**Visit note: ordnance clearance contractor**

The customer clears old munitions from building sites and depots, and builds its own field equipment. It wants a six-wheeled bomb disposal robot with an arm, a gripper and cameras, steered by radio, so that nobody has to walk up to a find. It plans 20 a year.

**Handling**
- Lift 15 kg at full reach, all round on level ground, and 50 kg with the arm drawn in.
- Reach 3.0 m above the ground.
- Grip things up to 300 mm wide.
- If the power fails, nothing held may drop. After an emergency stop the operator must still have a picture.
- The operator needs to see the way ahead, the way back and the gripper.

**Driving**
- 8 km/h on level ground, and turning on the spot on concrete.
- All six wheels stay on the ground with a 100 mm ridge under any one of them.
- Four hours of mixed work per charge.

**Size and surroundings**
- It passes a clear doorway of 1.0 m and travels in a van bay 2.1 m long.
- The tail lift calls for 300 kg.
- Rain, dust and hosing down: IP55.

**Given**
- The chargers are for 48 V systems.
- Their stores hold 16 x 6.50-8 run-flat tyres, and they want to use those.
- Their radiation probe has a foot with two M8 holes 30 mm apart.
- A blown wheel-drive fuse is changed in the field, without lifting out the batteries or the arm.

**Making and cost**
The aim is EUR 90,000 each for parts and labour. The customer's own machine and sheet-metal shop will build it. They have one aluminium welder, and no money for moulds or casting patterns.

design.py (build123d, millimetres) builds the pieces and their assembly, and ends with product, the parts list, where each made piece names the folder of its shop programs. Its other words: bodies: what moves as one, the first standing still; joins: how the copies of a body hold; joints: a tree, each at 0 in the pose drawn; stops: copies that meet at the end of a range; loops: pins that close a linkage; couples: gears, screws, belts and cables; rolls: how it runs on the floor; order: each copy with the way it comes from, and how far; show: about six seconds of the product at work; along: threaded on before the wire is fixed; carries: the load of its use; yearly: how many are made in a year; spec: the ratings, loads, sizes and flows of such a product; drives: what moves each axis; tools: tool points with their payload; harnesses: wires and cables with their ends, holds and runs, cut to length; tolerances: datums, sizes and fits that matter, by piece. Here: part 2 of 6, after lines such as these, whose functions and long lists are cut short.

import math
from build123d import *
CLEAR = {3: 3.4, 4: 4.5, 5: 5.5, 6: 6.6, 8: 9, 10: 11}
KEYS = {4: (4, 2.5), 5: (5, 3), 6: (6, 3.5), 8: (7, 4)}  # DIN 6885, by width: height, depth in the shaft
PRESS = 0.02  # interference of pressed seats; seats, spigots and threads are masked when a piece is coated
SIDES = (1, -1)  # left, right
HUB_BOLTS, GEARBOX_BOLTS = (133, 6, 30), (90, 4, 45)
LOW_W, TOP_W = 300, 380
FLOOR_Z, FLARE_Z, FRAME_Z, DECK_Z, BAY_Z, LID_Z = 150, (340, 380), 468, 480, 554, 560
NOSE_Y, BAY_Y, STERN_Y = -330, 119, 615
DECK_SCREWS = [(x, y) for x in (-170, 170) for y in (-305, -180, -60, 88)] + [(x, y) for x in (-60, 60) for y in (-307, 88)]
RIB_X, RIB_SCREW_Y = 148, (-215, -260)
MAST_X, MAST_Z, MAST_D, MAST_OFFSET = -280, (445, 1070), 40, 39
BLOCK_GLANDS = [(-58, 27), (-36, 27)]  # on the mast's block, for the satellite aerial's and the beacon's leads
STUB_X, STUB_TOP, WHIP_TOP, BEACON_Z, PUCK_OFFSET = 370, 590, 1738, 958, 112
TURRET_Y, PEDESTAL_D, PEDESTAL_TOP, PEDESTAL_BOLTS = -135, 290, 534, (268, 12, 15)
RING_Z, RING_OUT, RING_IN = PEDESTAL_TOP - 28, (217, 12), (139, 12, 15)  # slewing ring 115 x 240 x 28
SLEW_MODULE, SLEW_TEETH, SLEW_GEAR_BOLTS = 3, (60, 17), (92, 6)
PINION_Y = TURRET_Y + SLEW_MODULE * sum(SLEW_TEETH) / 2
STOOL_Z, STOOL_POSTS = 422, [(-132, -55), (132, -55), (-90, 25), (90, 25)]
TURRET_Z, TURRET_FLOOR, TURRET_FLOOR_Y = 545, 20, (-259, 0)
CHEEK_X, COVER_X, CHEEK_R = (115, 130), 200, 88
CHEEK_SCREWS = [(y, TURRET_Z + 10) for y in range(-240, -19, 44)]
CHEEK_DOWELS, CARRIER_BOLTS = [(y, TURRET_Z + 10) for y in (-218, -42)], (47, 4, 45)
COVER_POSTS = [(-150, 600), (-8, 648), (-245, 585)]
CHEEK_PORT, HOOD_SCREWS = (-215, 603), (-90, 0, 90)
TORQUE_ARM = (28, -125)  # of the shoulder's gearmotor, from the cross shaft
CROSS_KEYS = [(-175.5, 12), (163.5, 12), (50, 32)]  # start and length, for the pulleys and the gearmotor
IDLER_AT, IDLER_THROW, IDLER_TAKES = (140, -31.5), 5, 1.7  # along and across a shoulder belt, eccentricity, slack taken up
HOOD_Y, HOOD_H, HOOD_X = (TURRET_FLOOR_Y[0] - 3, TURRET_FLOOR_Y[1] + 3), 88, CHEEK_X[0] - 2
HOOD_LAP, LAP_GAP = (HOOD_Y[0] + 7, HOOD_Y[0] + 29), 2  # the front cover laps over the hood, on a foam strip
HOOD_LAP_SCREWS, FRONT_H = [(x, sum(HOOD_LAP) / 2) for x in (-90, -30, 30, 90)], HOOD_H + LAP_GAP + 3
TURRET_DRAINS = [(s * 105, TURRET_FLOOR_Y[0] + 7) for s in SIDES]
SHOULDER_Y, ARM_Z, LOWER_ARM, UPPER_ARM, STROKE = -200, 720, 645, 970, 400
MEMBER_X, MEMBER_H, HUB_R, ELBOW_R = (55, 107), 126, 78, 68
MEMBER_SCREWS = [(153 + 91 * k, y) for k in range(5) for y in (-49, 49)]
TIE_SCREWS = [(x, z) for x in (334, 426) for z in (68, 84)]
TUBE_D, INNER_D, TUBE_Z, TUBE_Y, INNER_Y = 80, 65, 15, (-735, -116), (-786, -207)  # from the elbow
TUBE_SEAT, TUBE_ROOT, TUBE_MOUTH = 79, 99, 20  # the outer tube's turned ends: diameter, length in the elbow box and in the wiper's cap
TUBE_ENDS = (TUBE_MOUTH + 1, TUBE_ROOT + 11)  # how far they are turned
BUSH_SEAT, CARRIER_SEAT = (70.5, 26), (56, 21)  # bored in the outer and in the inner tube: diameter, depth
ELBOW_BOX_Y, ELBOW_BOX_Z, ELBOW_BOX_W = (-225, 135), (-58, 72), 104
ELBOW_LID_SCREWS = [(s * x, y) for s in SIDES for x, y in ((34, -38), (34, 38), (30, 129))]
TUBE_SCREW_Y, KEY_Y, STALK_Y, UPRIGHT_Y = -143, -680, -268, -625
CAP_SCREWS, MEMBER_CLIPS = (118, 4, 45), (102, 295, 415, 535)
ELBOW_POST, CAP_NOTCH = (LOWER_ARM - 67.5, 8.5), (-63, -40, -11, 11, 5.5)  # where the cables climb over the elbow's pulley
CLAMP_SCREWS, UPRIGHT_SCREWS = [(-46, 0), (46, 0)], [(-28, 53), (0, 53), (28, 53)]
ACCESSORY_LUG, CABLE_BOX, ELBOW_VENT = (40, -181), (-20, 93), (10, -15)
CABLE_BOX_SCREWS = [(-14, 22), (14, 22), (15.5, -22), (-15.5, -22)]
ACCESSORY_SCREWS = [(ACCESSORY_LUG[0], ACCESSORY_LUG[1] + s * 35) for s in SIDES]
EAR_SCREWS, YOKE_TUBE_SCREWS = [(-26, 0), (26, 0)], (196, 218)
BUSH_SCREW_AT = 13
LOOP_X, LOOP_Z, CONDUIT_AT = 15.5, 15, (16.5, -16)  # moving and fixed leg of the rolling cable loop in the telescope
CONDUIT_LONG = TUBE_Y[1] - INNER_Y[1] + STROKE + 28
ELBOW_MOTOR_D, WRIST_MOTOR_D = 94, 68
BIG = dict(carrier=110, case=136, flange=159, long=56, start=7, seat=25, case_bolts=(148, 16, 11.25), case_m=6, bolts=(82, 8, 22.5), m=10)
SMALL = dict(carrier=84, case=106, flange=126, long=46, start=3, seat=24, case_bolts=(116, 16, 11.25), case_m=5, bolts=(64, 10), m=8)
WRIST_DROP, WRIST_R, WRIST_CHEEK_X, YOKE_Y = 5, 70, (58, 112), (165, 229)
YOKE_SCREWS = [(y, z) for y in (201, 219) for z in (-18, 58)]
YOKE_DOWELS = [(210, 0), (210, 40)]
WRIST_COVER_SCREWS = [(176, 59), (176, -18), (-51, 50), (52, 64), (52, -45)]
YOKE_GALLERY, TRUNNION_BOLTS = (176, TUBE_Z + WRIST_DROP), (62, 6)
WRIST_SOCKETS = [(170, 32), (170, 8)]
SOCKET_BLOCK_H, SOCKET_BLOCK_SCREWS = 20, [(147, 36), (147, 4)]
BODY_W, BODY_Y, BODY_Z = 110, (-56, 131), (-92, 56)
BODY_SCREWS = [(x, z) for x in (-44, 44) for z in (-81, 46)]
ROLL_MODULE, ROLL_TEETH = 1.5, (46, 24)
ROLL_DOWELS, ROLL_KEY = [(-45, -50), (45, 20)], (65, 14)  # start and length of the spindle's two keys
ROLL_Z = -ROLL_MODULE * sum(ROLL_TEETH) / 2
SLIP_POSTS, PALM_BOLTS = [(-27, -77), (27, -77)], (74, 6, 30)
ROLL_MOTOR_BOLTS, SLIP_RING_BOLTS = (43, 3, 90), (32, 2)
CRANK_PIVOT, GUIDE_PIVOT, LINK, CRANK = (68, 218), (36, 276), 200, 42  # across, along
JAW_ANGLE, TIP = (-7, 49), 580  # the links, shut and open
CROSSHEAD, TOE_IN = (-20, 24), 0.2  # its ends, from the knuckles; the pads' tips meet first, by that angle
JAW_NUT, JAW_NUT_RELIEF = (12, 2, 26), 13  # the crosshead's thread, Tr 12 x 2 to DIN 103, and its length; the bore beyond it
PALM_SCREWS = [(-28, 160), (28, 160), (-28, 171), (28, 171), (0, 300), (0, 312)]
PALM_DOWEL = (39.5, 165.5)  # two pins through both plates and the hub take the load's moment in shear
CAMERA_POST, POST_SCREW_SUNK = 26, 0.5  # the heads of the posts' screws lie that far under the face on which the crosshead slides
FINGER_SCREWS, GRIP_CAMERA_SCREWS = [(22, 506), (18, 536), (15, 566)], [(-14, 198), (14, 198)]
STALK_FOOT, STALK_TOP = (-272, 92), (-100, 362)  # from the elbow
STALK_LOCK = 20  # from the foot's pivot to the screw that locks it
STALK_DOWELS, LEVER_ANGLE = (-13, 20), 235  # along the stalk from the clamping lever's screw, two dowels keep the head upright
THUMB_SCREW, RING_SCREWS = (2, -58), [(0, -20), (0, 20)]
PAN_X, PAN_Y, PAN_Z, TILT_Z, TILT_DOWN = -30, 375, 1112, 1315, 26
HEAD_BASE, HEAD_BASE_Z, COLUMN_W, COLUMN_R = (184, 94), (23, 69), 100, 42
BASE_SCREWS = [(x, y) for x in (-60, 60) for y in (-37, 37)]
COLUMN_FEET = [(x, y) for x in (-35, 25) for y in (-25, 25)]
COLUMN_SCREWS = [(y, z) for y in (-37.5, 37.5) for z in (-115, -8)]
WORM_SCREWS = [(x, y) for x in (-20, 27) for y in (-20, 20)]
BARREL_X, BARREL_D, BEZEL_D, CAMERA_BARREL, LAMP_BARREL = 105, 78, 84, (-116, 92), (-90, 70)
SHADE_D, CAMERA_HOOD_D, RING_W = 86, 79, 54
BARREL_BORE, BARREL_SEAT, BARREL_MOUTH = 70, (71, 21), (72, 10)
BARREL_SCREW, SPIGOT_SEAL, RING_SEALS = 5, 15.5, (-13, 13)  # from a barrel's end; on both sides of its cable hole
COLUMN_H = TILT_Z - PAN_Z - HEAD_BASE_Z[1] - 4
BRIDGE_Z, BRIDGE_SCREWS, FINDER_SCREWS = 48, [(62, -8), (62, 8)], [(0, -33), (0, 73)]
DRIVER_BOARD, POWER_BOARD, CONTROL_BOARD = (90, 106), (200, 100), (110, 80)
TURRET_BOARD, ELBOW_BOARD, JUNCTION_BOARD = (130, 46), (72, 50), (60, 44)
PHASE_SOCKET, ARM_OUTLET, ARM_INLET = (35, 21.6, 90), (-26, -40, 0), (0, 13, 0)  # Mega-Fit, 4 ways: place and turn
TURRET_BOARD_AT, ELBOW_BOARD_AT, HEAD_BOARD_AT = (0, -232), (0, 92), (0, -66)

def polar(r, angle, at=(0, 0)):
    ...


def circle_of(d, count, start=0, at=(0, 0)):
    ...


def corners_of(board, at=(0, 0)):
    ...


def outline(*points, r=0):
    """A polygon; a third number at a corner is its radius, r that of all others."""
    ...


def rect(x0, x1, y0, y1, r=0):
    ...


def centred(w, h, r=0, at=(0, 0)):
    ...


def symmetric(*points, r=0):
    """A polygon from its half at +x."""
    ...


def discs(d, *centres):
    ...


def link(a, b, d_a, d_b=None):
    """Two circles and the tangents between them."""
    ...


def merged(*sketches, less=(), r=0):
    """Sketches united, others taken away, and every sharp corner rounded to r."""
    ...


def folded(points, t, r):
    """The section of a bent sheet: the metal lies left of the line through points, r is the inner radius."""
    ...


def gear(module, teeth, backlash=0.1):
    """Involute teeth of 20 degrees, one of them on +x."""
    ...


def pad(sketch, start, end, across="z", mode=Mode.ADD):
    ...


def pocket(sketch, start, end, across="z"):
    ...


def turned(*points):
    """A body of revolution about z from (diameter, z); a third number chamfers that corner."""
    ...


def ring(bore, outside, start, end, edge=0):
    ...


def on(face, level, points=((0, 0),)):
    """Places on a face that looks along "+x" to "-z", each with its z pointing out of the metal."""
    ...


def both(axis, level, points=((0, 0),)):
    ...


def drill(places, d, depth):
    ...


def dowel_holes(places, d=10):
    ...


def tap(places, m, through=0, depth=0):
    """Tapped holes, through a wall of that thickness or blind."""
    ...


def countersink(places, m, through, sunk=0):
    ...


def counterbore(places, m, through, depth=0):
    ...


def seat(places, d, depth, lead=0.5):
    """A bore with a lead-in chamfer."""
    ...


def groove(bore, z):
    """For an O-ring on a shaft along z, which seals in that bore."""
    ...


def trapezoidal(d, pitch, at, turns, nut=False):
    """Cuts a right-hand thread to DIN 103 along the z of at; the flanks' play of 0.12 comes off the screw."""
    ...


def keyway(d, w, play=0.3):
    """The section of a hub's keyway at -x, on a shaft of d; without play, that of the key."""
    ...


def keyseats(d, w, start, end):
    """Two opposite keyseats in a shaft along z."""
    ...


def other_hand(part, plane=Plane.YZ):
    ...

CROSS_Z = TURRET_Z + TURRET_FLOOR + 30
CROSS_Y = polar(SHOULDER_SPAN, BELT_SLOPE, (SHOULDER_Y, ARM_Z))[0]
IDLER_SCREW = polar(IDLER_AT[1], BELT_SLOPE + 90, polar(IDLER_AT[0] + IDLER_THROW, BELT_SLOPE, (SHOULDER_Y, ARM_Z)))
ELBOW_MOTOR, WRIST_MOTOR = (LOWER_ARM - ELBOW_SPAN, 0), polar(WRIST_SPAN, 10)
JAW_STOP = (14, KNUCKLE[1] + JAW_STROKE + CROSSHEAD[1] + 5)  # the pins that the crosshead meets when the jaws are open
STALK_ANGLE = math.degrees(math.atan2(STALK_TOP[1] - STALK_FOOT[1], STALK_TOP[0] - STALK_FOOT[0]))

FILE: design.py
def tube_block(*wings):
    with BuildPart() as block:
        pad(merged(rect(-42, 42, -15, 18), link((0, 15), (0, MAST_OFFSET), 58), *wings, r=6.5), 0, 46)
        seat(on("+z", 46, [(0, MAST_OFFSET)]), MAST_D + 0.5, 46)  # room for the tube's powder coat
        counterbore(on("+z", 46, [(-30, 0), (30, 0)]), 8, 46, 1)
        tap(on("-y", -15, [(0, 12), (0, 34)]), 8, MAST_OFFSET)
    return block.part


def make_mast_block():
    with BuildPart() as block:
        add(tube_block(link(BLOCK_GLANDS[0], (0, BLOCK_GLANDS[0][1]), 24)))
        tap(on("+z", 46, BLOCK_GLANDS), 12, 12)
        drill(on("-z", 0, BLOCK_GLANDS), 14, 34)
    return block.part


def make_post_block():
    return tube_block()


def mast_tube(top):
    with BuildPart() as tube:
        ring(MAST_D - 10, MAST_D, 0, top - MAST_Z[0])
    return tube.part


def make_mast():
    with BuildPart() as mast:
        add(mast_tube(MAST_Z[1]))
        tap(on("+x", MAST_D / 2, [(0, BEACON_Z - MAST_Z[0])]), 12, 8)
    return mast.part


def make_accessory_post():
    return mast_tube(STUB_TOP)


def make_mast_plate():
    with BuildPart() as plate:
        pad(merged(link((0, 0), (-PUCK_OFFSET, 0), 50), discs(104, (-PUCK_OFFSET, 0)), r=10), 0, 6)
        tap(on("+z", 6), 16, 6)
        tap(on("+z", 6, [(-PUCK_OFFSET, 0)]), 12, 6)
    return plate.part


# ---------------------------------------------------------------- turret
def make_deck():
    t = DECK_Z - FRAME_Z
    with BuildPart() as deck:
        pad(rect(-TOP_W / 2, TOP_W / 2, NOSE_Y, BAY_Y - 7, 10), -t, 0)
        seat(on("+z", 0, [(0, TURRET_Y)]), 200, t)
        counterbore(on("+z", 0, DECK_SCREWS + STOOL_POSTS), 8, t, 5)
        tap(on("+z", 0, circle_of(*PEDESTAL_BOLTS, at=(0, TURRET_Y))), 8, t)
        drill(on("+z", 0, [(s * RIB_X, y) for s in SIDES for y in RIB_SCREW_Y]), CLEAR[4], t)
    return deck.part


def make_deck_rib():
    with BuildPart() as rib:
        pad(outline((-320, 0), (-200, 0), (-200, 50, 4), (-222, 50, 6), (-320, 4, 2)), -4, 4, "x")
        tap(on("-z", 0, [(0, y) for y in RIB_SCREW_Y]), 4)
    return rib.part


def make_pedestal():
    top, shelf = PEDESTAL_TOP - DECK_Z, RING_Z - DECK_Z
    with BuildPart() as pedestal:
        turned((190, -4), (199.8, -4, 0.8), (199.8, 0), (PEDESTAL_D, 0), (PEDESTAL_D, top, 1.5), (240.15, top, 1), (240.15, shelf), (190, shelf))
        flutes = zip(circle_of(*PEDESTAL_BOLTS), circle_of(PEDESTAL_D + 20, *PEDESTAL_BOLTS[1:]))
        pocket(merged(*[link(a, b, 21) for a, b in flutes]), 9, top)
        drill(on("+z", 9, circle_of(*PEDESTAL_BOLTS)), CLEAR[8], 9)
        tap(on("+z", shelf, circle_of(*RING_OUT)), 8)
    return pedestal.part


def make_turret_hub():
    with BuildPart() as hub:  # z = 0 on the slewing ring; its collar is as long as a V-ring V-170L is when fitted
        turned((70, -72, 2), (114.95, -72, 1), (114.95, 0), (170, 0, 0.5), (170, 8), (90, 8), (90, 15, 0.8), (70, 15))
        drill(on("+z", 8, circle_of(*RING_IN)), CLEAR[8], 8)
        tap(on("-z", -72, circle_of(*SLEW_GEAR_BOLTS)), 8)
    return hub.part


def make_dust_plate():
    with BuildPart() as plate:
        ring(91, PEDESTAL_D - 4, 0, 3)
        drill(on("+z", 3, circle_of(*RING_IN)), CLEAR[8], 3)
    return plate.part


def make_slewing_gear():
    with BuildPart() as wheel:
        pad(gear(SLEW_MODULE, SLEW_TEETH[0]), 0, 25)
        drill(on("+z", 25), 70, 25)
        seat(on("+z", 25), 115, 3)
        drill(on("-z", 0), 150, 10)
        drill(on("+z", 22, circle_of(*SLEW_GEAR_BOLTS)), CLEAR[8], 12)
    return wheel.part


def make_slewing_pinion():
    with BuildPart() as pinion:
        pad(gear(SLEW_MODULE, SLEW_TEETH[1]), 0, 27)
        ring(0, 38, -12, 0)
        seat(on("-z", -12), 22, 39)
        pocket(rect(0, 13.8, -3, 3), -12, 27)
        tap(on("-x", -19, [(0, -3.5)]), 5, 9)
    return pinion.part


def make_motor_stool():
    with BuildPart() as plate:
        pad(symmetric((148, -76, 12), (148, -42, 12), (102, 41, 12)), 0, 10)
        seat(on("+z", 10, [(0, PINION_Y)]), 60, 10)
        drill(on("+z", 10, circle_of(*GEARBOX_BOLTS, at=(0, PINION_Y))), CLEAR[6], 10)
        tap(on("+z", 10, STOOL_POSTS), 8, 10)
    return plate.part


def make_stool_post():
    with BuildPart() as post:
        ring(CLEAR[8], 24, 0, FRAME_Z - STOOL_Z - 10, 0.5)
    return post.part


def make_turret_floor():
    t, axis = TURRET_FLOOR, (0, TURRET_Y)
    with BuildPart() as floor:
        pad(rect(-CHEEK_X[0], CHEEK_X[0], *TURRET_FLOOR_Y), 0, t)
        seat(on("-z", 0, [axis]), 90.05, 10)
        tap(on("+z", t, [axis]), 20, 10)
        counterbore(on("+z", t, circle_of(*RING_IN, at=axis)), 8, t)
        tap(on("+z", t, [(TORQUE_ARM[0], CROSS_Y + TORQUE_ARM[1])]), 4, depth=12)
        tap(on("+z", t, corners_of(TURRET_BOARD, TURRET_BOARD_AT)), 3)
        tap(on("-z", 0, TURRET_DRAINS), 5, 8)
        drill(on("+z", t, TURRET_DRAINS), 6, t - 8)
        tap(both("x", CHEEK_X[0], [(y, z - TURRET_Z) for y, z in CHEEK_SCREWS]), 8)
        dowel_holes(both("x", CHEEK_X[0], [(y, z - TURRET_Z) for y, z in CHEEK_DOWELS]))
        tap(on("-y", TURRET_FLOOR_Y[0], [(x, 8) for x in HOOD_SCREWS]) + on("+y", TURRET_FLOOR_Y[1], [(x, 8) for x in HOOD_SCREWS]), 4)
    return floor.part


def cheek_outline(inset=0):
    axis, r = (SHOULDER_Y, ARM_Z), CHEEK_R - inset
    front, back, low, step = -265 + inset, 15 - inset, TURRET_Z + inset, 665 - inset
    touch = polar(r, 42, axis)
    foot = (touch[0] + (touch[1] - step) * math.tan(math.radians(42)), step)
    return merged(discs(2 * r, axis), outline((front, ARM_Z), (front, low, 11), (back - 14, low, 11), (back, low + 28, 11), (back, step, 11), (*foot, 14), touch))


def make_left_cheek():
    inner, outer = CHEEK_X
    axis, t = (SHOULDER_Y, ARM_Z), outer - inner
    with BuildPart() as cheek:
        pad(merged(cheek_outline(), r=14), inner, outer, "x")
        seat(on("+x", outer, [axis]), BIG["case"] + 0.04, t)
        tap(on("+x", outer, circle_of(*BIG["case_bolts"], at=axis)), BIG["case_m"], t)
        drill(on("+x", outer, [CHEEK_PORT]), 24, t)
        seat(on("+x", outer, [(CROSS_Y, CROSS_Z)]), 30, t)
        tap(on("+x", outer, [IDLER_SCREW]), 6, t)
        tap(on("+x", outer, circle_of(*CARRIER_BOLTS, at=(CROSS_Y, CROSS_Z))), 4, t)
        drill(on("+x", outer, CHEEK_DOWELS), 10.02, t)
        counterbore(on("+x", outer, CHEEK_SCREWS), 8, t)
        tap(on("+x", outer, COVER_POSTS), 5, t)
    return cheek.part


def make_right_cheek():
    return other_hand(make_left_cheek())


def make_left_cheek_cover():
    with BuildPart() as cover:
        pad(merged(cheek_outline(), r=14), CHEEK_X[1], COVER_X, "x")
        pocket(merged(cheek_outline(5), r=14), CHEEK_X[1], COVER_X - 5, "x")
        drill(on("+x", COVER_X, COVER_POSTS), CLEAR[5], 5)
    return cover.part


def cheek_sockets():
    """Two accessory outlets on the slope of the right cover."""
    out = Vector(0, *polar(1, 42))
    touch, down = Vector(-165, SHOULDER_Y, ARM_Z) + out * CHEEK_R, Vector(0, *polar(1, -48))
    return [Plane(touch + down * s, x_dir=(1, 0, 0), z_dir=out).location for s in (80, 122)]


def make_right_cheek_cover():
    with BuildPart() as cover:
        add(other_hand(make_left_cheek_cover()))
        tap(cheek_sockets(), 16, 5)
    return cover.part


def make_turret_hood():
    back = HOOD_Y[1]
    with BuildPart() as hood:  # with the turret slewed aside it draws out from under the arm
        pad(folded([(back, 0), (back, HOOD_H), (HOOD_LAP[0], HOOD_H)], 3, 3), -HOOD_X, HOOD_X, "x")
        drill(on("+y", back, [(x, 8) for x in HOOD_SCREWS]), 5, 3)
        tap(on("+z", HOOD_H, HOOD_LAP_SCREWS), 3, 3)
    return hood.part


def make_turret_front():
    front, top = HOOD_Y[0], FRONT_H
    with BuildPart() as cover:  # before the turret board and its fuses
        pad(folded([(HOOD_LAP[1], top), (front, top), (front, 0)], 3, 3), -HOOD_X, HOOD_X, "x")
        drill(on("-y", front, [(x, 8) for x in HOOD_SCREWS]), 5, 3)
        drill(on("+z", top, HOOD_LAP_SCREWS), 4, 3)
    return cover.part


def make_hood_seal():
    front, back = HOOD_Y
    arch = lambda inset: [(front + inset, TURRET_FLOOR), (front + inset, HOOD_H - inset, 3), (back - inset, HOOD_H - inset, 6), (back - inset, TURRET_FLOOR)]
    with BuildPart() as seal:  # closed-cell EPDM, 3 thick, squeezed to 2
        pad(outline(*arch(0), *arch(8)[::-1]), -1.5, 1.5, "x")
        pad(outline((front, HOOD_H - 8), (HOOD_LAP[1], HOOD_H - 8), (HOOD_LAP[1], FRONT_H), (front, FRONT_H, 6)), -1.5, 1.5, "x")
    return seal.part


def make_lap_seal():
    with BuildPart() as seal:  # closed-cell EPDM, 3 thick, squeezed to the height of the spacers in its holes
        pad(rect(-HOOD_X, HOOD_X, *HOOD_LAP), 0, 3)
        drill(on("+z", 3, HOOD_LAP_SCREWS), 6, 3)
    return seal.part


def make_bearing_carrier():
    with BuildPart() as carrier:  # seat for a 6001 bearing
        turned((24, -4), (29.97, -4, 0.5), (29.97, 0), (58, 0, 0.5), (58, 6, 0.5), (36, 6), (36, 22, 0.5), (28 - PRESS, 22, 0.5), (28 - PRESS, 14), (24, 14))
        drill(on("+z", 6, circle_of(*CARRIER_BOLTS)), CLEAR[4], 6)
    return carrier.part


def make_cross_shaft():
    with BuildPart() as shaft:  # the gearmotor rides on it
        pad(discs(11.96), -178, 178, "x")
        for start, long in CROSS_KEYS:
            pocket(link((start + 2, 0), (start + long - 2, 0), 4), KEYS[4][1] - 6, -7)
    return shaft.part


def make_idler_post():
    with BuildPart() as post:  # a tommy bar turns it about its screw until the belt is taut
        turned((0, 0), (26, 0, 0.5), (26, 33.5), (20.01, 33.5), (20.01, 46, 0.5), (0, 46))
        drill(on("+z", 46, [(IDLER_THROW, 0)]), CLEAR[6], 46)
        drill(on("+y", 13, [(-4, 16)]), 4, 26)
    return post.part


def liner(long):
    with BuildPart() as tube:  # keeps the cables off a reducer's input shaft
        turned((17, 0, 0.5), (20.2, 0, 0.5), (20.2, long), (17, long, 1))
    return tube.part


def make_shoulder_liner():
    return liner(80)


def make_elbow_liner():
    return liner(70)


# ---------------------------------------------------------------- lower arm: x runs from shoulder to elbow, z outward
def member_outline():
    return merged(discs(2 * HUB_R), rect(0, LOWER_ARM, -MEMBER_H / 2, MEMBER_H / 2), discs(2 * ELBOW_R, (LOWER_ARM, 0)), r=20)


def make_arm_member():
    inner, outer = MEMBER_X
    elbow, half = (LOWER_ARM, 0), MEMBER_H / 2 - 6
    bosses = [link(p, (p[0], 2 * p[1]), 12) for p in MEMBER_SCREWS]
    with BuildPart() as member:
        pad(member_outline(), inner, outer)
        pocket(merged(rect(70, LOWER_ARM, -half, half), discs(2 * ELBOW_R - 8, elbow), less=bosses, r=6.5), inner + 9, outer)
        pocket(merged(rect(70, LOWER_ARM - 75, -half, half), less=bosses, r=6.5), inner + 5, outer)
        drill(on("+z", outer), BIG["carrier"] + 0.04, 2)
        drill(on("+z", outer), 20, 10)
        pocket(link((0, 0), (80, 0), 14), outer - 34, outer)  # cable way
        tap(on("+z", outer - 2, circle_of(*BIG["bolts"])), BIG["m"])
        seat(on("+z", inner + 9, [elbow]), SMALL["case"] + 0.04, 9)
        tap(on("+z", inner + 9, circle_of(*SMALL["case_bolts"], at=elbow)), SMALL["case_m"], 9)
        drill(on("+z", inner + 5, [ELBOW_MOTOR]), ELBOW_MOTOR_D + 2, 5)
        tap(on("+z", inner + 5, circle_of(ELBOW_MOTOR_D + 10, 4, at=ELBOW_MOTOR)), 3, 5)
        tap(on("+z", outer, MEMBER_SCREWS), 5)
        tap(on("+z", inner + 9, [ELBOW_POST]), 4, 9)
        tap(both("y", MEMBER_H / 2, TIE_SCREWS), 6)
    return member.part


def make_member_cover():
    with BuildPart() as cover:  # its open end draws out from behind the cheek
        pad(merged(member_outline(), less=[discs(BIG["carrier"] + 0.6), rect(-100, 25, -100, 100), discs(106, (LOWER_ARM, 0)), Pos(LOWER_ARM, 0) * rect(*CAP_NOTCH)], r=2), 0, 3)
        drill(on("+z", 3, MEMBER_SCREWS), CLEAR[5], 3)
        drill(on("+z", 3, circle_of(*CAP_SCREWS, at=(LOWER_ARM, 0))), CLEAR[4], 3)
    return cover.part


def make_elbow_cap():
    with BuildPart() as cap:
        turned((0, 15), (108, 15), (108, 0), (2 * ELBOW_R - 4, 0), (2 * ELBOW_R - 4, 18, 2.5), (0, 18))
        pocket(rect(*CAP_NOTCH), 0, 15)
        tap(on("-z", 0, circle_of(*CAP_SCREWS)), 4)
    return cap.part


def make_tie_plate():
    with BuildPart() as plate:  # joins the two members under the stowed tube
        pad(rect(-MEMBER_X[1], MEMBER_X[1], TIE_SCREWS[0][0] - 16, TIE_SCREWS[-1][0] + 16, 8), 0, 6)
        drill(on("+z", 6, [(s * x, y) for s in SIDES for y, x in TIE_SCREWS]), CLEAR[6], 6)
    return plate.part


# ---------------------------------------------------------------- upper arm, from the elbow
def make_elbow_box():
    (front, back), (low, top), half = ELBOW_BOX_Y, ELBOW_BOX_Z, ELBOW_BOX_W / 2
    with BuildPart() as box:
        pad(outline((front, top), (back, top), (back, low), (front + 70, low), (front, TUBE_Z - 47)), -half, half, "x")
        pocket(symmetric((44, -132), (44, -60), (26, -42), (26, 42), (44, 60), (44, 123), r=10.5), low, top)
        drill(both("x", half), SMALL["case"] + 2, 10)
        drill(both("x", half), SMALL["carrier"] + 0.04, 12)
        drill(on("+x", 40), 20, 14)
        tap(both("x", 40, circle_of(*SMALL["bolts"])), SMALL["m"], 14)
        seat(on("-y", front, [(0, TUBE_Z)]), TUBE_SEAT, TUBE_ROOT)
        counterbore(on("+z", top, [(0, TUBE_SCREW_Y)]), 6, top - TUBE_Z)
        counterbore(on("-z", low, [(0, TUBE_SCREW_Y)]), 6, TUBE_Z - low, 22.5)
        tap(on("+z", top, ELBOW_LID_SCREWS) + on("-z", low, ELBOW_LID_SCREWS), 4)
        tap(on("+z", top, ACCESSORY_SCREWS), 5)
    return box.part


def elbow_lid():
    with BuildPart() as lid:
        pad(rect(-50, 50, -136, ELBOW_BOX_Y[1], 4), 0, 4)
        drill(on("+z", 4, ELBOW_LID_SCREWS), CLEAR[4], 4)
    return lid.part


def make_elbow_top_lid():
    with BuildPart() as lid:
        add(elbow_lid())
        drill(on("+z", 4, [CABLE_BOX]), 24, 4)
        drill([Pos(*CABLE_BOX) * at for at in on("+z", 4, CABLE_BOX_SCREWS)], CLEAR[4], 4)
        tap(on("+z", 4, [ELBOW_VENT]), 12, 4)
    return lid.part


def make_cable_box():
    with BuildPart() as box:  # the camera head's cable leaves it forward
        pad(centred(42, 56, 5), 0, 28)
        pocket(rect(-12, 12, -19, 17, 6.5), 0, 25)
        tap(on("-y", -28, [(0, 14)]), 16, 11)
        tap(on("-z", 0, CABLE_BOX_SCREWS), 4)
    return box.part


def make_elbow_bottom_lid():
    with BuildPart() as lid:
        add(elbow_lid())
        tap(on("+z", 4, corners_of(ELBOW_BOARD, ELBOW_BOARD_AT)), 3, 4)
    return lid.part


def make_accessory_lug():
    with BuildPart() as lug:
        pad(symmetric((42, 0), (42, 8, 2), (24, 8, 5.5), (24, 110, 23)), -10, 10, "x")
        tap(on("+x", 10, [(0, 85)]), 10, 20)
        drill(on("+z", 8, [(0, y - ACCESSORY_LUG[1]) for x, y in ACCESSORY_SCREWS]), CLEAR[5], 8)
    return lug.part


def bush_screws(r):
    y = TUBE_Y[0] + BUSH_SCREW_AT
    return both("x", r, [(y, 0)]) + both("z", r, [(0, y)])


def make_outer_tube():
    r = TUBE_D / 2
    with BuildPart() as tube:  # drawn cylinder tube, bore 70 H11
        pad(merged(discs(TUBE_D), less=[discs(TUBE_D - 10)]), *TUBE_Y, "y")
        for ends in ((TUBE_Y[0], TUBE_Y[0] + TUBE_ENDS[0]), (TUBE_Y[1] - TUBE_ENDS[1], TUBE_Y[1])):
            pocket(merged(discs(TUBE_D + 1), less=[discs(TUBE_SEAT - 0.05)]), *ends, "y")
        drill(on("-y", TUBE_Y[0]), *BUSH_SEAT)
        pocket(centred(30, 60, at=(0, KEY_Y)), -r, 1 - r)
        pocket(link((0, KEY_Y - 11), (0, KEY_Y + 11), 8), -r, 8 - r)
        tap(on("-z", 1 - r, [(0, KEY_Y - 22), (0, KEY_Y + 22)]), 4, 6)
        drill(both("z", r, [(0, TUBE_SCREW_Y)]), CLEAR[6], 7)
        tap(bush_screws(r), 4, 7)
    return tube.part


def make_inner_tube():
    r = INNER_D / 2
    with BuildPart() as tube:  # turned to h8 over its whole length; the key's slot ends the stroke, and runs on under the wiper
        pad(merged(discs(INNER_D), less=[discs(INNER_D - 10)]), *INNER_Y, "y")
        drill(on("+y", INNER_Y[1]), *CARRIER_SEAT)
        pocket(link((0, TUBE_Y[0] - 5), (0, KEY_Y + 11 + STROKE), 8.05), -r, 2.5 - r)
        countersink(both("x", r, [(INNER_Y[1] - 11, 0)]), 5, 7)
        tap(both("z", r, [(0, y - UPPER_ARM) for y in YOKE_TUBE_SCREWS]), 5, 7)
    return tube.part


def make_guide_bush():
    d, long = BUSH_SEAT
    with BuildPart() as bush:  # pressed in, it leaves 0.18 of play on the anodised tube
        turned((INNER_D + 0.3, 0, 0.5), (d + 0.08, 0), (d + 0.08, long, 0.8), (INNER_D + 0.3, long, 0.5))
        drill([at for axis in "xy" for at in both(axis, TUBE_D / 2 - 4, [(0, BUSH_SCREW_AT)])], 4.1, 5)
    return bush.part


def make_wiper():
    with BuildPart() as wiper:  # its tongue fills the key's slot
        pad(merged(discs(TUBE_SEAT), less=[merged(discs(INNER_D - 0.4), less=[rect(-4.15, 4.15, INNER_D / 2 - 2.7, TUBE_D)])]), -4, 0)
    return wiper.part


def make_wiper_cap():
    with BuildPart() as cap:  # the yoke stops on it
        turned((INNER_D + 1, -6), (TUBE_D + 6, -6, 1), (TUBE_D + 6, TUBE_MOUTH, 1), (TUBE_SEAT + 0.1, TUBE_MOUTH, 0.5), (TUBE_SEAT + 0.1, -3.8), (INNER_D + 1, -3.8))
        drill([at for axis in "xy" for at in both(axis, TUBE_D / 2 + 3, [(0, BUSH_SCREW_AT)])], CLEAR[4], 4)
    return cap.part


def make_guide_ring():
    with BuildPart() as slider:
        ring(61.05, TUBE_D - 10.2, 0, 18, 0.8)
    return slider.part


def make_guide_key():
    with BuildPart() as key:
        pad(centred(14, 58, 3), -3, 0)
        pad(link((0, -11), (0, 11), 7.95), 0, 8.8)
        drill(on("+z", 0, [(0, -22), (0, 22)]), CLEAR[4], 3)
    return key.part


def make_nut_carrier():
    spigot = CARRIER_SEAT[0] - 0.06
    with BuildPart() as carrier:  # z = 0 on the inner tube's end, M24 x 1.5 for the lead nut
        turned((24, -22), (67, -22, 0.8), (67, -18), (61, -18), (61, 0), (spigot, 0), (spigot, 20, 0.8), (18, 20), (18, 6.5), (24, 6.5))
        pocket(centred(20.1, INNER_D), 8, 20)
        pocket(rect(0, INNER_D / 2, -INNER_D / 2, CONDUIT_AT[1] + 6), 8, 20)
        pocket(link(CONDUIT_AT, [2 * v for v in CONDUIT_AT], 11), 0, 20)
        drill(on("+z", 0, [CONDUIT_AT]), 10, 22)
        drill(on("+z", 20, [(s * LOOP_X, LOOP_Z) for s in SIDES]), 8, 42)
        tap(both("x", spigot / 2, [(0, 11)]), 5, depth=10)
    return carrier.part


def make_screw_guard():
    with BuildPart() as tube:  # shuts the lead screw in, and leaves a flat duct for the cable loop beside it
        pad(merged(centred(20, 50), less=[centred(17, 47)]), 0, STROKE + 80)
    return tube.part


def make_conduit():
    with BuildPart() as tube:  # carries the cable's fixed leg past the lead screw and through the nut carrier
        ring(7, 8, 0, CONDUIT_LONG)
    return tube.part


def make_screw_housing():
    with BuildPart() as housing:  # a thrust bearing lies on each side of its shoulder
        turned((29, 0, 0.5), (TUBE_D - 10.1, 0, 0.8), (TUBE_D - 10.1, 38, 0.8), (29, 38, 0.5), (29, 26), (17, 26), (17, 14), (29, 14))
        drill(on("+z", 38, [CONDUIT_AT, [-v for v in CONDUIT_AT]]), 8.1, 38)  # for the conduit, and for the air that the stroke moves
        tap(on("-z", 0, EAR_SCREWS), 4)
        tap(both("y", TUBE_D / 2 - 5.05, [(0, TUBE_Y[1] - TUBE_SCREW_Y)]), 6, depth=13)
    return housing.part


def make_clamp_cap():
    with BuildPart() as cap:
        pad(merged(symmetric((53, -0.5), (53, -24, 3), (24, -48, 12)), less=[discs(TUBE_D)]), -15, 15, "y")
        tap(on("+z", -0.5, CLAMP_SCREWS), 6)
    return cap.part


def make_stalk_foot():
    eye = (STALK_FOOT[0] - STALK_Y, STALK_FOOT[1] - TUBE_Z)
    with BuildPart() as foot:
        pad(merged(outline((-53, 0.5), (53, 0.5), (53, 30, 2), (36, 30, 5.5), (27, 48, 6), (27, eye[1] + 29, 4), (8, eye[1] + 29), (8, 50, 5.5), (-24, 50, 4), (-36, 30, 5.5), (-53, 30, 2)), less=[discs(TUBE_D)]), -19, 15, "y")
        counterbore(on("+z", 30, CLAMP_SCREWS), 6, 30)
        tap(on("+x", 27, [eye]), 10, 19)
        tap(on("+x", 27, [polar(STALK_LOCK, STALK_ANGLE, eye)]), 8, 19)
    return foot.part


def make_upright_saddle():
    with BuildPart() as saddle:
        pad(merged(symmetric((53, 0.5), (53, 62, 3)), less=[discs(TUBE_D)]), -15, 15, "y")
        counterbore(on("+z", 62, CLAMP_SCREWS), 6, 62, 38.5)
        tap(on("-y", -15, UPRIGHT_SCREWS), 6)
    return saddle.part


def make_upright_bracket():
    with BuildPart() as channel:
        pad(folded([(-52, 8), (-52, -19), (52, -19), (52, 8)], 4, 5), 44, 270)
        pocket(merged(rect(-60, -41, 40, 64), rect(41, 60, 40, 64)), -20, 10, "y")
        pocket(merged(discs(54, (0, 212)), *[centred(6, 12, at=(x, 270)) for x in range(-30, 31, 15)]), -20, -14, "y")
        drill(on("-y", -19, UPRIGHT_SCREWS), CLEAR[6], 4)
    return channel.part


# ---------------------------------------------------------------- wrist, from the pitch axis
def plug_way():
    """The telescope's plug passes through it into the left cheek"""
    return centred(14, 24, 6.5, YOKE_GALLERY)


def make_wrist_yoke():
    (front, back), half, z = YOKE_Y, WRIST_CHEEK_X[0], TUBE_Z + WRIST_DROP
    with BuildPart() as yoke:
        pad(rect(-half, half, z - 48, z + 48), front, back, "y")
        seat(on("+y", back, [(0, z)]), INNER_D + 0.1, back - INNER_Y[0] - UPPER_ARM)
        drill(on("+y", back, [(0, z)]), INNER_D - 10, back - front - 3.5)
        drill(on("-x", -half, [YOKE_GALLERY]), 13, half)  # cable way to the right cheek
        pocket(plug_way(), 20, half, "x")
        tap(both("x", half, YOKE_SCREWS), 8)
        dowel_holes(both("x", half, YOKE_DOWELS))
        for face, s in (("+z", 1), ("-z", -1)):
            counterbore(on(face, z + s * 48, [(0, y) for y in YOKE_TUBE_SCREWS]), 5, 20, 8.5)
    return yoke.part

def wrist_outline(back):
    return merged(discs(2 * WRIST_R), outline((-40, WRIST_R, 8), (-66, 44, 10), (-66, 0), polar(WRIST_R, -62), (100, -28, 20), (back, -28, 4), (back, WRIST_R, 4)), r=11)


def wrist_cheek():
    inner, outer = WRIST_CHEEK_X
    motor_bay = discs(WRIST_MOTOR_D + 22, WRIST_MOTOR), link(WRIST_MOTOR, (160, WRIST_MOTOR[1]), 54)
    belt_way = link((0, 0), WRIST_MOTOR, 100, WRIST_MOTOR_D)  # it narrows with the belt, and leaves a wall at the cheek's waist
    with BuildPart() as cheek:
        pad(wrist_outline(YOKE_Y[1]), inner, inner + 18, "x")
        pad(wrist_outline(191), inner, outer, "x")
        pocket(merged(discs(SMALL["flange"] + 2), belt_way, *motor_bay, r=8), inner + 12, outer, "x")
        pocket(merged(*motor_bay, r=8), inner + 4, outer, "x")
        counterbore(on("+x", inner + 18, YOKE_SCREWS), 8, 18)
        drill(on("+x", inner + 18, YOKE_DOWELS), 10.02, 18)
        tap(on("+x", outer, WRIST_COVER_SCREWS), 4)
    return cheek.part


def make_left_wrist_cheek():
    with BuildPart() as cheek:
        add(wrist_cheek())
        drill(on("-x", WRIST_CHEEK_X[0]), 48, 12)
        seat(on("-x", WRIST_CHEEK_X[0]), 52 - PRESS, 7)
        pocket(plug_way(), *WRIST_CHEEK_X, "x")
        tap(on("-x", WRIST_CHEEK_X[0], corners_of(JUNCTION_BOARD, WRIST_MOTOR)), 3, 4)
    return cheek.part


def make_right_wrist_cheek():
    inner = -WRIST_CHEEK_X[0]
    with BuildPart() as cheek:
        add(other_hand(wrist_cheek()))
        seat(on("-x", inner - 12), SMALL["case"] + 0.04, 12)
        tap(on("+x", inner, circle_of(*SMALL["case_bolts"])), SMALL["case_m"], 12)
        drill(on("+x", inner, [WRIST_MOTOR]), WRIST_MOTOR_D + 2, 4)
        drill(on("+x", inner, [YOKE_GALLERY]), 13, 4)
        tap(on("+x", inner, circle_of(WRIST_MOTOR_D + 10, 4, 45, WRIST_MOTOR)), 3, 4)
    return cheek.part


def make_left_wrist_cover():
    with BuildPart() as cover:
        pad(wrist_outline(191), 0, 4, "x")
        drill(on("+x", 4, WRIST_COVER_SCREWS), CLEAR[4], 4)
    return cover.part


def make_right_wrist_cover():
    with BuildPart() as cover:
        add(make_left_wrist_cover())
        pocket(link(*WRIST_SOCKETS, 20), 0, 4, "x")
        tap(on("+x", 4, SOCKET_BLOCK_SCREWS), 4, 4)
    return cover.part


def make_socket_block():
    with BuildPart() as block:  # on the right cover, with a rib that runs forward from it
        pad(rect(139, 188, -9, 49, 6), -SOCKET_BLOCK_H, 0, "x")
        pad(merged(rect(139, 188, -9, 49, 6), link((70, 12), (150, 12), 8), r=5.5), -4, 0, "x")
        pocket(link(*WRIST_SOCKETS, 22), 8 - SOCKET_BLOCK_H, 0, "x")
        tap(on("-x", -SOCKET_BLOCK_H, WRIST_SOCKETS), 16, 8)
        counterbore(on("-x", -SOCKET_BLOCK_H, SOCKET_BLOCK_SCREWS), 4, SOCKET_BLOCK_H)
    return block.part


def body_section():
    return rect(-BODY_W / 2, BODY_W / 2, *BODY_Z, 10)


def make_wrist_body():
    half = BODY_W / 2
    with BuildPart() as sleeve:
        pad(merged(body_section(), less=[rect(-34, 34, BODY_Z[0] + 6, BODY_Z[1] - 6, 10.5)]), *BODY_Y, "y")
        drill(on("-x", -half), SMALL["case"] + 2, 7)
        drill(both("x", half), SMALL["carrier"] + 0.04, 9)
        drill(on("+x", half), 44, 21)
        tap(on("-x", 9 - half, circle_of(*SMALL["bolts"])) + on("+x", half - 9, circle_of(*TRUNNION_BOLTS)), 8, 12)
        tap(on("-y", BODY_Y[0], BODY_SCREWS), 6)
        tap(on("+y", BODY_Y[1], BODY_SCREWS), 4)
    return sleeve.part


def make_wrist_lid():
    with BuildPart() as lid:
        pad(body_section(), 0, 3, "y")
        drill(on("+y", 3, BODY_SCREWS), CLEAR[4], 3)
    return lid.part


def make_wrist_trunnion():
    with BuildPart() as pin:
        turned((28, 0, 2), (SMALL["carrier"], 0, 0.5), (SMALL["carrier"], 9), (42, 9), (42, 12), (40.01, 12), (40.01, 21, 0.8), (28, 21, 2))
        countersink(on("+z", 9, circle_of(*TRUNNION_BOLTS)), 8, 9)
    return pin.part


# From here on z runs forward along the gripper, from the pitch axis, and y is up
def make_roll_plate():
    with BuildPart() as plate:
        pad(body_section(), 56, 62)
        drill(on("+z", 62, [(0, ROLL_Z)]), 62, 6)
        seat(on("+z", 62), 32, 6)
        countersink(on("+z", 62, circle_of(*ROLL_MOTOR_BOLTS)), 4, 6)
        drill(on("+z", 62, BODY_SCREWS), CLEAR[6], 6)
        tap(on("+z", 62, SLIP_POSTS), 3, 6)
        drill(on("+z", 62, ROLL_DOWELS), 6.02, 6)
    return plate.part


def make_roll_case():
    axis = (0, ROLL_Z)
    with BuildPart() as case:  # seats for two 32910 bearings, back to back, and a 55 x 72 seal
        pad(body_section(), 62, 88)
        pad(discs(78, axis), 88, 122)
        pocket(merged(discs(74, axis), discs(44), r=6.5), 62, 82)
        drill(on("+z", 122, [axis]), 65, 40)
        seat(on("+z", 122, [axis]), 72 - PRESS, 22)
        drill(on("-z", 82, [axis]), 72 - PRESS, 15)
        counterbore(on("+z", 88, BODY_SCREWS), 6, 26)
        dowel_holes(on("-z", 62, ROLL_DOWELS), 6)
    return case.part


def make_roll_spindle():
    with BuildPart() as spindle:  # M50 x 1.5 at its inner end, and a groove for the camera's wires along its bore
        turned((39, 57, 0.5), (49.97, 57, 1), (49.97, 98), (50.01, 100), (50.01, 115), (55, 115, 0.5), (55, 123), (84, 123, 1), (84, 139, 0.5), (64, 139), (64, 127), (39, 127, 1))
        pocket(rect(-3, 3, 0, 22.5), 57, 127)
        keyseats(50, 6, 56, sum(ROLL_KEY))
        tap(on("+z", 139, circle_of(*PALM_BOLTS)), 5, 16)
    return spindle.part


def make_roll_gear():
    with BuildPart() as wheel:
        pad(gear(ROLL_MODULE, ROLL_TEETH[0]), 65, 79)
        ring(0, 60, 79, 82)
        drill(on("+z", 82), 50, 17)
        for turn in (0, 180):
            pocket(Rot(0, 0, turn) * keyway(50, 6), 65, 82)
    return wheel.part


def make_roll_pinion():
    with BuildPart() as pinion:
        pad(gear(ROLL_MODULE, ROLL_TEETH[1]), 64, 81)
        ring(0, 28, 60, 64)
        seat(on("-z", 60), 14, 21)
        pocket(Rot(0, 0, 180) * keyway(14, 5), 60, 81)
    return pinion.part


def make_slip_ring_plate():
    with BuildPart() as plate:
        pad(symmetric((32, -82, 5), (32, -70, 5), (20, ROLL_Z + 18, 6)), 0, 3)
        drill(on("+z", 3, [(0, ROLL_Z)]), 22.5, 3)
        drill(on("+z", 3, SLIP_POSTS), CLEAR[3], 3)
        tap(on("+z", 3, circle_of(*SLIP_RING_BOLTS, at=(0, ROLL_Z))), 3, 3)
    return plate.part


def make_slip_ring_cup():
    with BuildPart() as cup:  # couples the slip ring's rotor to the jaw motor, and lets the leads out
        turned((8.1, 1), (43, 1), (43, 49), (38.2, 49), (38.2, 39), (36, 39), (36, 5), (8.1, 5))
        pocket(rect(-8, 8, 10, 30), 14, 49)
    return cup.part


# ---------------------------------------------------------------- gripper: its flat pieces are drawn across and along
def make_palm_hub():
    with BuildPart() as hub:  # a thrust bearing lies on each side of its shoulder, behind a 25 x 32 seal
        pad(discs(84), 139, 147)
        pad(merged(discs(39), centred(98, 20), r=5.5), 147, 177)
        drill(on("+z", 177), 17, 38)
        drill(on("+z", 177), 29, 12)
        seat(on("+z", 177), 32, 5)
        seat(on("-z", 139), 29, 14)
        drill(on("+z", 147, [(0, 23.5)]), 6.2, 8)
        drill(on("+z", 147, circle_of(*PALM_BOLTS)), CLEAR[5], 8)
        tap(on("-z", 139, EAR_SCREWS), 4)
        tap(on("+y", 10, PALM_SCREWS[:4]), 6, 20)
        drill(on("+y", 10, [(s * PALM_DOWEL[0], PALM_DOWEL[1]) for s in SIDES]), 10 - PRESS, 20)
    return hub.part


def make_palm_plate():
    with BuildPart() as plate:
        pad(symmetric((21, 178, 3), (21, 153), (44, 153, 6), (84, 204, 14), (84, 232, 14), (46, 294, 14), (14, 322, 8)), 0, 5)
        drill(on("+z", 5, [(s * x, y) for s in SIDES for x, y in (PALM_DOWEL, CRANK_PIVOT, GUIDE_PIVOT, JAW_STOP)]), 10 - PRESS, 5)
        drill(on("+z", 5, PALM_SCREWS), 6.4, 5)
        countersink(on("-z", 0, GRIP_CAMERA_SCREWS), 4, 5, POST_SCREW_SUNK)
    return plate.part


def make_palm_spacer():
    with BuildPart() as block:
        pad(link(*PALM_SCREWS[4:], 16), -10, 10)
        tap(on("+z", 10, PALM_SCREWS[4:]), 6, 20)
    return block.part


def make_crosshead():
    (back, front), (d, pitch, long) = CROSSHEAD, JAW_NUT
    with BuildPart() as block:  # the jaw screw's nut, with a slot for each crank's knuckle
        pad(symmetric((34, back, 3), (34, -10.03, 1), (13, -10.03, 5.5), (13, 10.03, 5.5), (34, 10.03, 1), (34, front, 3)), -9.9, 9.9)
        drill(on("-y", back), d - pitch, long)
        drill(on("+y", front), JAW_NUT_RELIEF, front - back - long)
        trapezoidal(d, pitch, Plane((0, back - pitch, 0), x_dir=(-1, 0, 0), z_dir=(0, 1, 0)).location, long // pitch + 2, nut=True)
    return block.part


def make_crank_link():
    knuckle = polar(CRANK, 180 + sum(JAW_ANGLE) / 2)
    with BuildPart() as lever:
        pad(merged(link((0, 0), (0, LINK), 26, 20), link((0, 0), knuckle, 24, 11), discs(20, knuckle), r=3.5), -9.9, 9.9)
        drill(on("+z", 9.9, [(0, 0), (0, LINK)]), 12, 19.8)
    return lever.part


def make_guide_link():
    with BuildPart() as bar:
        pad(merged(rect(-6, 6, 0, LINK), discs(18, (0, 0), (0, LINK)), r=8), -9.9, 9.9)
        drill(on("+z", 9.9, [(0, 0), (0, LINK)]), 12, 19.8)
    return bar.part


def link_end(pivot):
    return polar(LINK, 90 - JAW_ANGLE[0], pivot)


def make_finger_plate():
    with BuildPart() as plate:
        pad(outline((34, 402, 10), (58, 402, 12), (58, 432, 20), (24, TIP, 5), (4, TIP, 2), (4, 496, 5), (1, 488, 5), (1, 462, 10)), 0, 5)
        drill(on("+z", 5, [link_end(CRANK_PIVOT), link_end(GUIDE_PIVOT)]), 10 - PRESS, 5)
        drill(on("+z", 5, FINGER_SCREWS), CLEAR[5], 5)
    return plate.part


def make_finger():
    with BuildPart() as block:
        pad(outline((*polar(TIP - 494, TOE_IN - 90, (4, TIP)), 2), (42, 494, 3), (24, TIP, 5), (4, TIP, 2)), -10, 10)
        tap(on("+z", 10, FINGER_SCREWS), 5, 20)
    return block.part


def make_finger_pad():
    with BuildPart() as grip:
        pad(rect(-10, 10, 498, TIP - 2, 3), 0, 4)
    return grip.part


def make_camera_post():
    with BuildPart() as post:
        ring(0, 11, 0, CAMERA_POST, 0.4)
        tap(on("+z", CAMERA_POST) + on("-z", 0), 4)
    return post.part


# ---------------------------------------------------------------- camera stalk and head
def make_stalk():
    long = math.dist(STALK_FOOT, STALK_TOP)
    with BuildPart() as rod:
        ring(0, 28, -14, long + STALK_DOWELS[1] + 8)
        for z in (-1, long + 1):
            pocket(merged(centred(20, 74, at=(18, z)), centred(20, 74, at=(-18, z))), -15, 15, "y")
        drill(on("+x", 8, [(0, 0), (0, long)]), 10.5, 16)
        drill(on("+x", 8, [(0, STALK_LOCK)]), 8.4, 16)
        drill(on("+x", 8, [(0, long + along) for along in STALK_DOWELS]), 6.02, 16)
    return rod.part


def make_stalk_knuckle():
    eye = (SHOULDER_Y + LOWER_ARM + STALK_TOP[0] - PAN_Y, ARM_Z + STALK_TOP[1] - PAN_Z)
    with BuildPart() as knuckle:
        pad(outline((-46, 0, 12), (60, 0, 30), (114, -36, 16), (114, -78, 5), (100, -80, 5), (96, -45, 8), (56, -20, 16), (30, -22, 8), (18, -48, 8), (-46, -48, 12)), -18, -PAN_X - 8, "x")
        drill(on("+z", 0), 20, 40)
        tap(on("-z", -48), 16, 8)
        tap(on("+y", 114, [THUMB_SCREW]), 6, 20)
        tap(on("-x", -18, [eye]), 10, 10 - PAN_X)
        dowel_holes(on("+x", -PAN_X - 8, [polar(along, STALK_ANGLE, eye) for along in STALK_DOWELS]), 6)
        tap(on("-x", -18, [(0, -12)]), 8, 18)
        drill(on("-x", -18, [(107, -68)]), 6.6, 10 - PAN_X)
    return knuckle.part


def make_pan_spindle():
    with BuildPart() as spindle:  # M20 x 1 on top, flats for the knuckle's and the gearmotor's set screws
        turned((12, -36, 1), (19.97, -36, 0.8), (19.97, 0), (23.5, 0), (23.5, 4), (20.01, 4), (20.01, 31), (19.97, 32), (19.97, 68, 0.8), (12, 68, 1))
        pocket(rect(-12, -9, -18, -6), -10, 10, "y")
        pocket(rect(9, 12, 32, 68), -10, 10, "y")
    return spindle.part


def make_head_base():
    (long, wide), (low, top) = HEAD_BASE, HEAD_BASE_Z
    ends = (wide / 2 - long / 2, 0), (long / 2 - wide / 2, 0)
    with BuildPart() as base:
        pad(link(*ends, wide), low, top)
        pad(discs(46), 4, low)
        pocket(link((-57, 0), (57, 0), 60), low + 8, top)
        drill(on("-z", 4), 28, 27)
        seat(on("-z", 4) + on("+z", low + 8), 32 - PRESS, 7)
        tap(on("+z", low + 8, WORM_SCREWS), 4, 8)
        tap(on("+z", top, BASE_SCREWS), 4)
    return base.part


def make_head_plate():
    long, wide = HEAD_BASE
    with BuildPart() as plate:
        pad(merged(link((wide / 2 - long / 2, 0), (long / 2 - wide / 2, 0), wide), less=[link((0, 0), (22, 0), 22)]), 0, 4)
        countersink(on("+z", 4, BASE_SCREWS) + on("-z", 0, COLUMN_FEET), 4, 4)
    return plate.part


def column_outline(inset, foot, corner=0):
    r = COLUMN_R - inset
    return merged(discs(2 * r), outline((-r, 0), (-r, foot, corner), (r, foot, corner), (r, 0)))


def column_band(outer, inner):
    return merged(column_outline(outer, outer - COLUMN_H, 12 - outer), less=[column_outline(inner, inner - COLUMN_H, 12 - inner)])


def make_head_column():
    half = COLUMN_W / 2
    with BuildPart() as column:  # from the tilt axis
        pad(column_outline(0, -COLUMN_H), -half, half - 10, "x")
        pocket(column_outline(9, 14 - COLUMN_H, 10.5), 10 - half, half, "x")
        drill(on("-x", -half), 28, 10)
        seat(on("-x", -half), 32 - PRESS, 7)
        pocket(link((0, 0), (22, 0), 22), -COLUMN_H, 20 - COLUMN_H)
        tap(on("-x", -half, [(y, -z) for z, y in WORM_SCREWS]), 4, 10)
        tap(on("-x", -half, corners_of(JUNCTION_BOARD, HEAD_BOARD_AT)), 3, 10)
        tap(on("+x", half - 10, COLUMN_SCREWS), 3)
        tap(on("-z", -COLUMN_H, COLUMN_FEET), 4, depth=9)
    return column.part


def make_column_cover():
    half = COLUMN_W / 2
    with BuildPart() as cover:
        pad(column_outline(0, -COLUMN_H), half - 10, half, "x")
        drill(on("+x", half), 28, 10)
        seat(on("+x", half), 32 - PRESS, 7)
        countersink(on("+x", half, COLUMN_SCREWS), 3, 10)
        pocket(column_band(2, 10.5), half - 10, half - 8, "x")  # for the gasket
    return cover.part


def make_column_gasket():
    notches = [link((y, z), (2 * y, z), CLEAR[3]) for y, z in COLUMN_SCREWS]
    with BuildPart() as gasket:  # closed-cell EPDM, 3 thick, squeezed to 2; it runs inside the screws
        pad(merged(column_band(2.3, 10.2), less=notches), COLUMN_W / 2 - 11, COLUMN_W / 2 - 8, "x")
    return gasket.part


def tilt_stub(long):
    with BuildPart() as stub:  # z = 0 on the column's side
        turned((12, -long, 1), (19.97, -long, 0.8), (19.97, -8), (20.01, -7), (20.01, 0), (23.5, 0), (23.5, 2), (20.06, 2), (20.06, 15, 0.8), (12, 15, 1))
    return stub.part


def make_tilt_shaft():
    with BuildPart() as shaft:
        add(tilt_stub(38))
        pocket(rect(9, 12, -38, -10), -10, 10, "y")
    return shaft.part


def make_tilt_stub():
    return tilt_stub(9)


def make_barrel_ring():
    side = BARREL_X - COLUMN_W / 2 - 2
    with BuildPart() as band:  # x points to the column
        pad(merged(discs(BARREL_D + 10), rect(32, side, -18, BRIDGE_Z), r=5.5), -RING_W / 2, RING_W / 2)
        seat(both("z", RING_W / 2), BARREL_D + 0.1, RING_W)
        drill(on("+x", side), 20, 20)
        tap(on("+y", BRIDGE_Z, [(BARREL_X - x, y) for x, y in BRIDGE_SCREWS]), 5)
        tap(on("-x", -BARREL_D / 2 - 5, RING_SCREWS), 5, 6)
    return band.part


def make_head_bridge():
    with BuildPart() as plate:
        pad(merged(centred(144, 30), centred(44, 120, at=(0, 20)), r=4), 0, 5)
        drill(on("+z", 5, [(s * x, y) for s in SIDES for x, y in BRIDGE_SCREWS]), CLEAR[5], 5)
        tap(on("+z", 5, FINDER_SCREWS), 4, 5)
    return plate.part


def barrel(ends):
    (back, front), (mouth, wide), (bore, deep) = ends, BARREL_MOUTH, BARREL_SEAT
    end = lambda z, s: [(BARREL_BORE, z + s * deep), (bore, z + s * deep), (bore, z + s * (wide + 2)), (mouth, z + s * wide), (mouth, z, 0.3), (BARREL_D, z, 0.5)]
    with BuildPart() as tube:
        turned(*end(back, 1), *end(front, -1)[::-1])
        for z in RING_SEALS:
            groove(BARREL_D + 0.1, z)
        drill(both("y", BARREL_D / 2, [(0, back + BARREL_SCREW), (0, front - BARREL_SCREW)]), CLEAR[3], 4)
        drill(on("+x", BARREL_D / 2), 14, 6)
    return tube.part


def make_camera_barrel():
    with BuildPart() as tube:
        add(barrel(CAMERA_BARREL))
        ring(BARREL_D, SHADE_D, CAMERA_BARREL[0] + 2 * BARREL_SCREW, -RING_W / 2, 1)
    return tube.part


def make_lamp_barrel():
    return barrel(LAMP_BARREL)


def barrel_spigot(s):
    """It enters a barrel toward s * z; its O-ring lies behind the two blind holes for the screws"""
    (mouth, wide), (bore, deep) = BARREL_MOUTH, BARREL_SEAT
    turned((56, 0), (mouth - 0.1, 0), (mouth - 0.1, s * (wide - 0.5)), (bore - 0.1, s * wide), (bore - 0.1, s * (deep - 1), 0.8), (56, s * (deep - 1), 0.5))
    groove(bore, s * SPIGOT_SEAL)
    tap(both("y", mouth / 2, [(0, s * BARREL_SCREW)]), 3, depth=4.5)


def make_barrel_cap():
    with BuildPart() as cap:
        turned((0, -6), (BARREL_D, -6, 3), (BARREL_D, 0), (0, 0))
        barrel_spigot(1)
        tap(on("+z", 0), 16, 6)
    return cap.part


def barrel_front(d, edge):
    with BuildPart() as bezel:  # takes a module of 56 and, before it, a window of 66
        turned((56, 0), (d, 0, edge), (d, 30, 1.5), (66.2, 30, 1.5), (66.2, 20), (56, 20))
        barrel_spigot(-1)
    return bezel.part


def make_barrel_bezel():
    return barrel_front(BEZEL_D, 2)


def make_camera_hood():
    return barrel_front(CAMERA_HOOD_D, 0.5)


# ---------------------------------------------------------------- circuit boards
def bare_board(size, socket=None):
    with BuildPart() as board:
        pad(centred(*size), 0, 1.6)
        drill(on("+z", 1.6, corners_of(size)), 3.2, 1.6)
        if socket:  # the pegs of a Mega-Fit
            drill([Pos(*socket[:2]) * Rot(0, 0, socket[2]) * at for at in on("+z", 1.6, [(-8, -3.2), (8, -3.2)])], 3, 1.6)
    return board.part


def make_driver_board():
    return bare_board(DRIVER_BOARD, PHASE_SOCKET)


def make_power_board():
    return bare_board(POWER_BOARD, ARM_OUTLET)


def make_turret_board():
    return bare_board(TURRET_BOARD, ARM_INLET)


def make_elbow_board():
    return bare_board(ELBOW_BOARD)


def make_control_board():
    return bare_board(CONTROL_BOARD)


def make_junction_board():
    return bare_board(JUNCTION_BOARD)
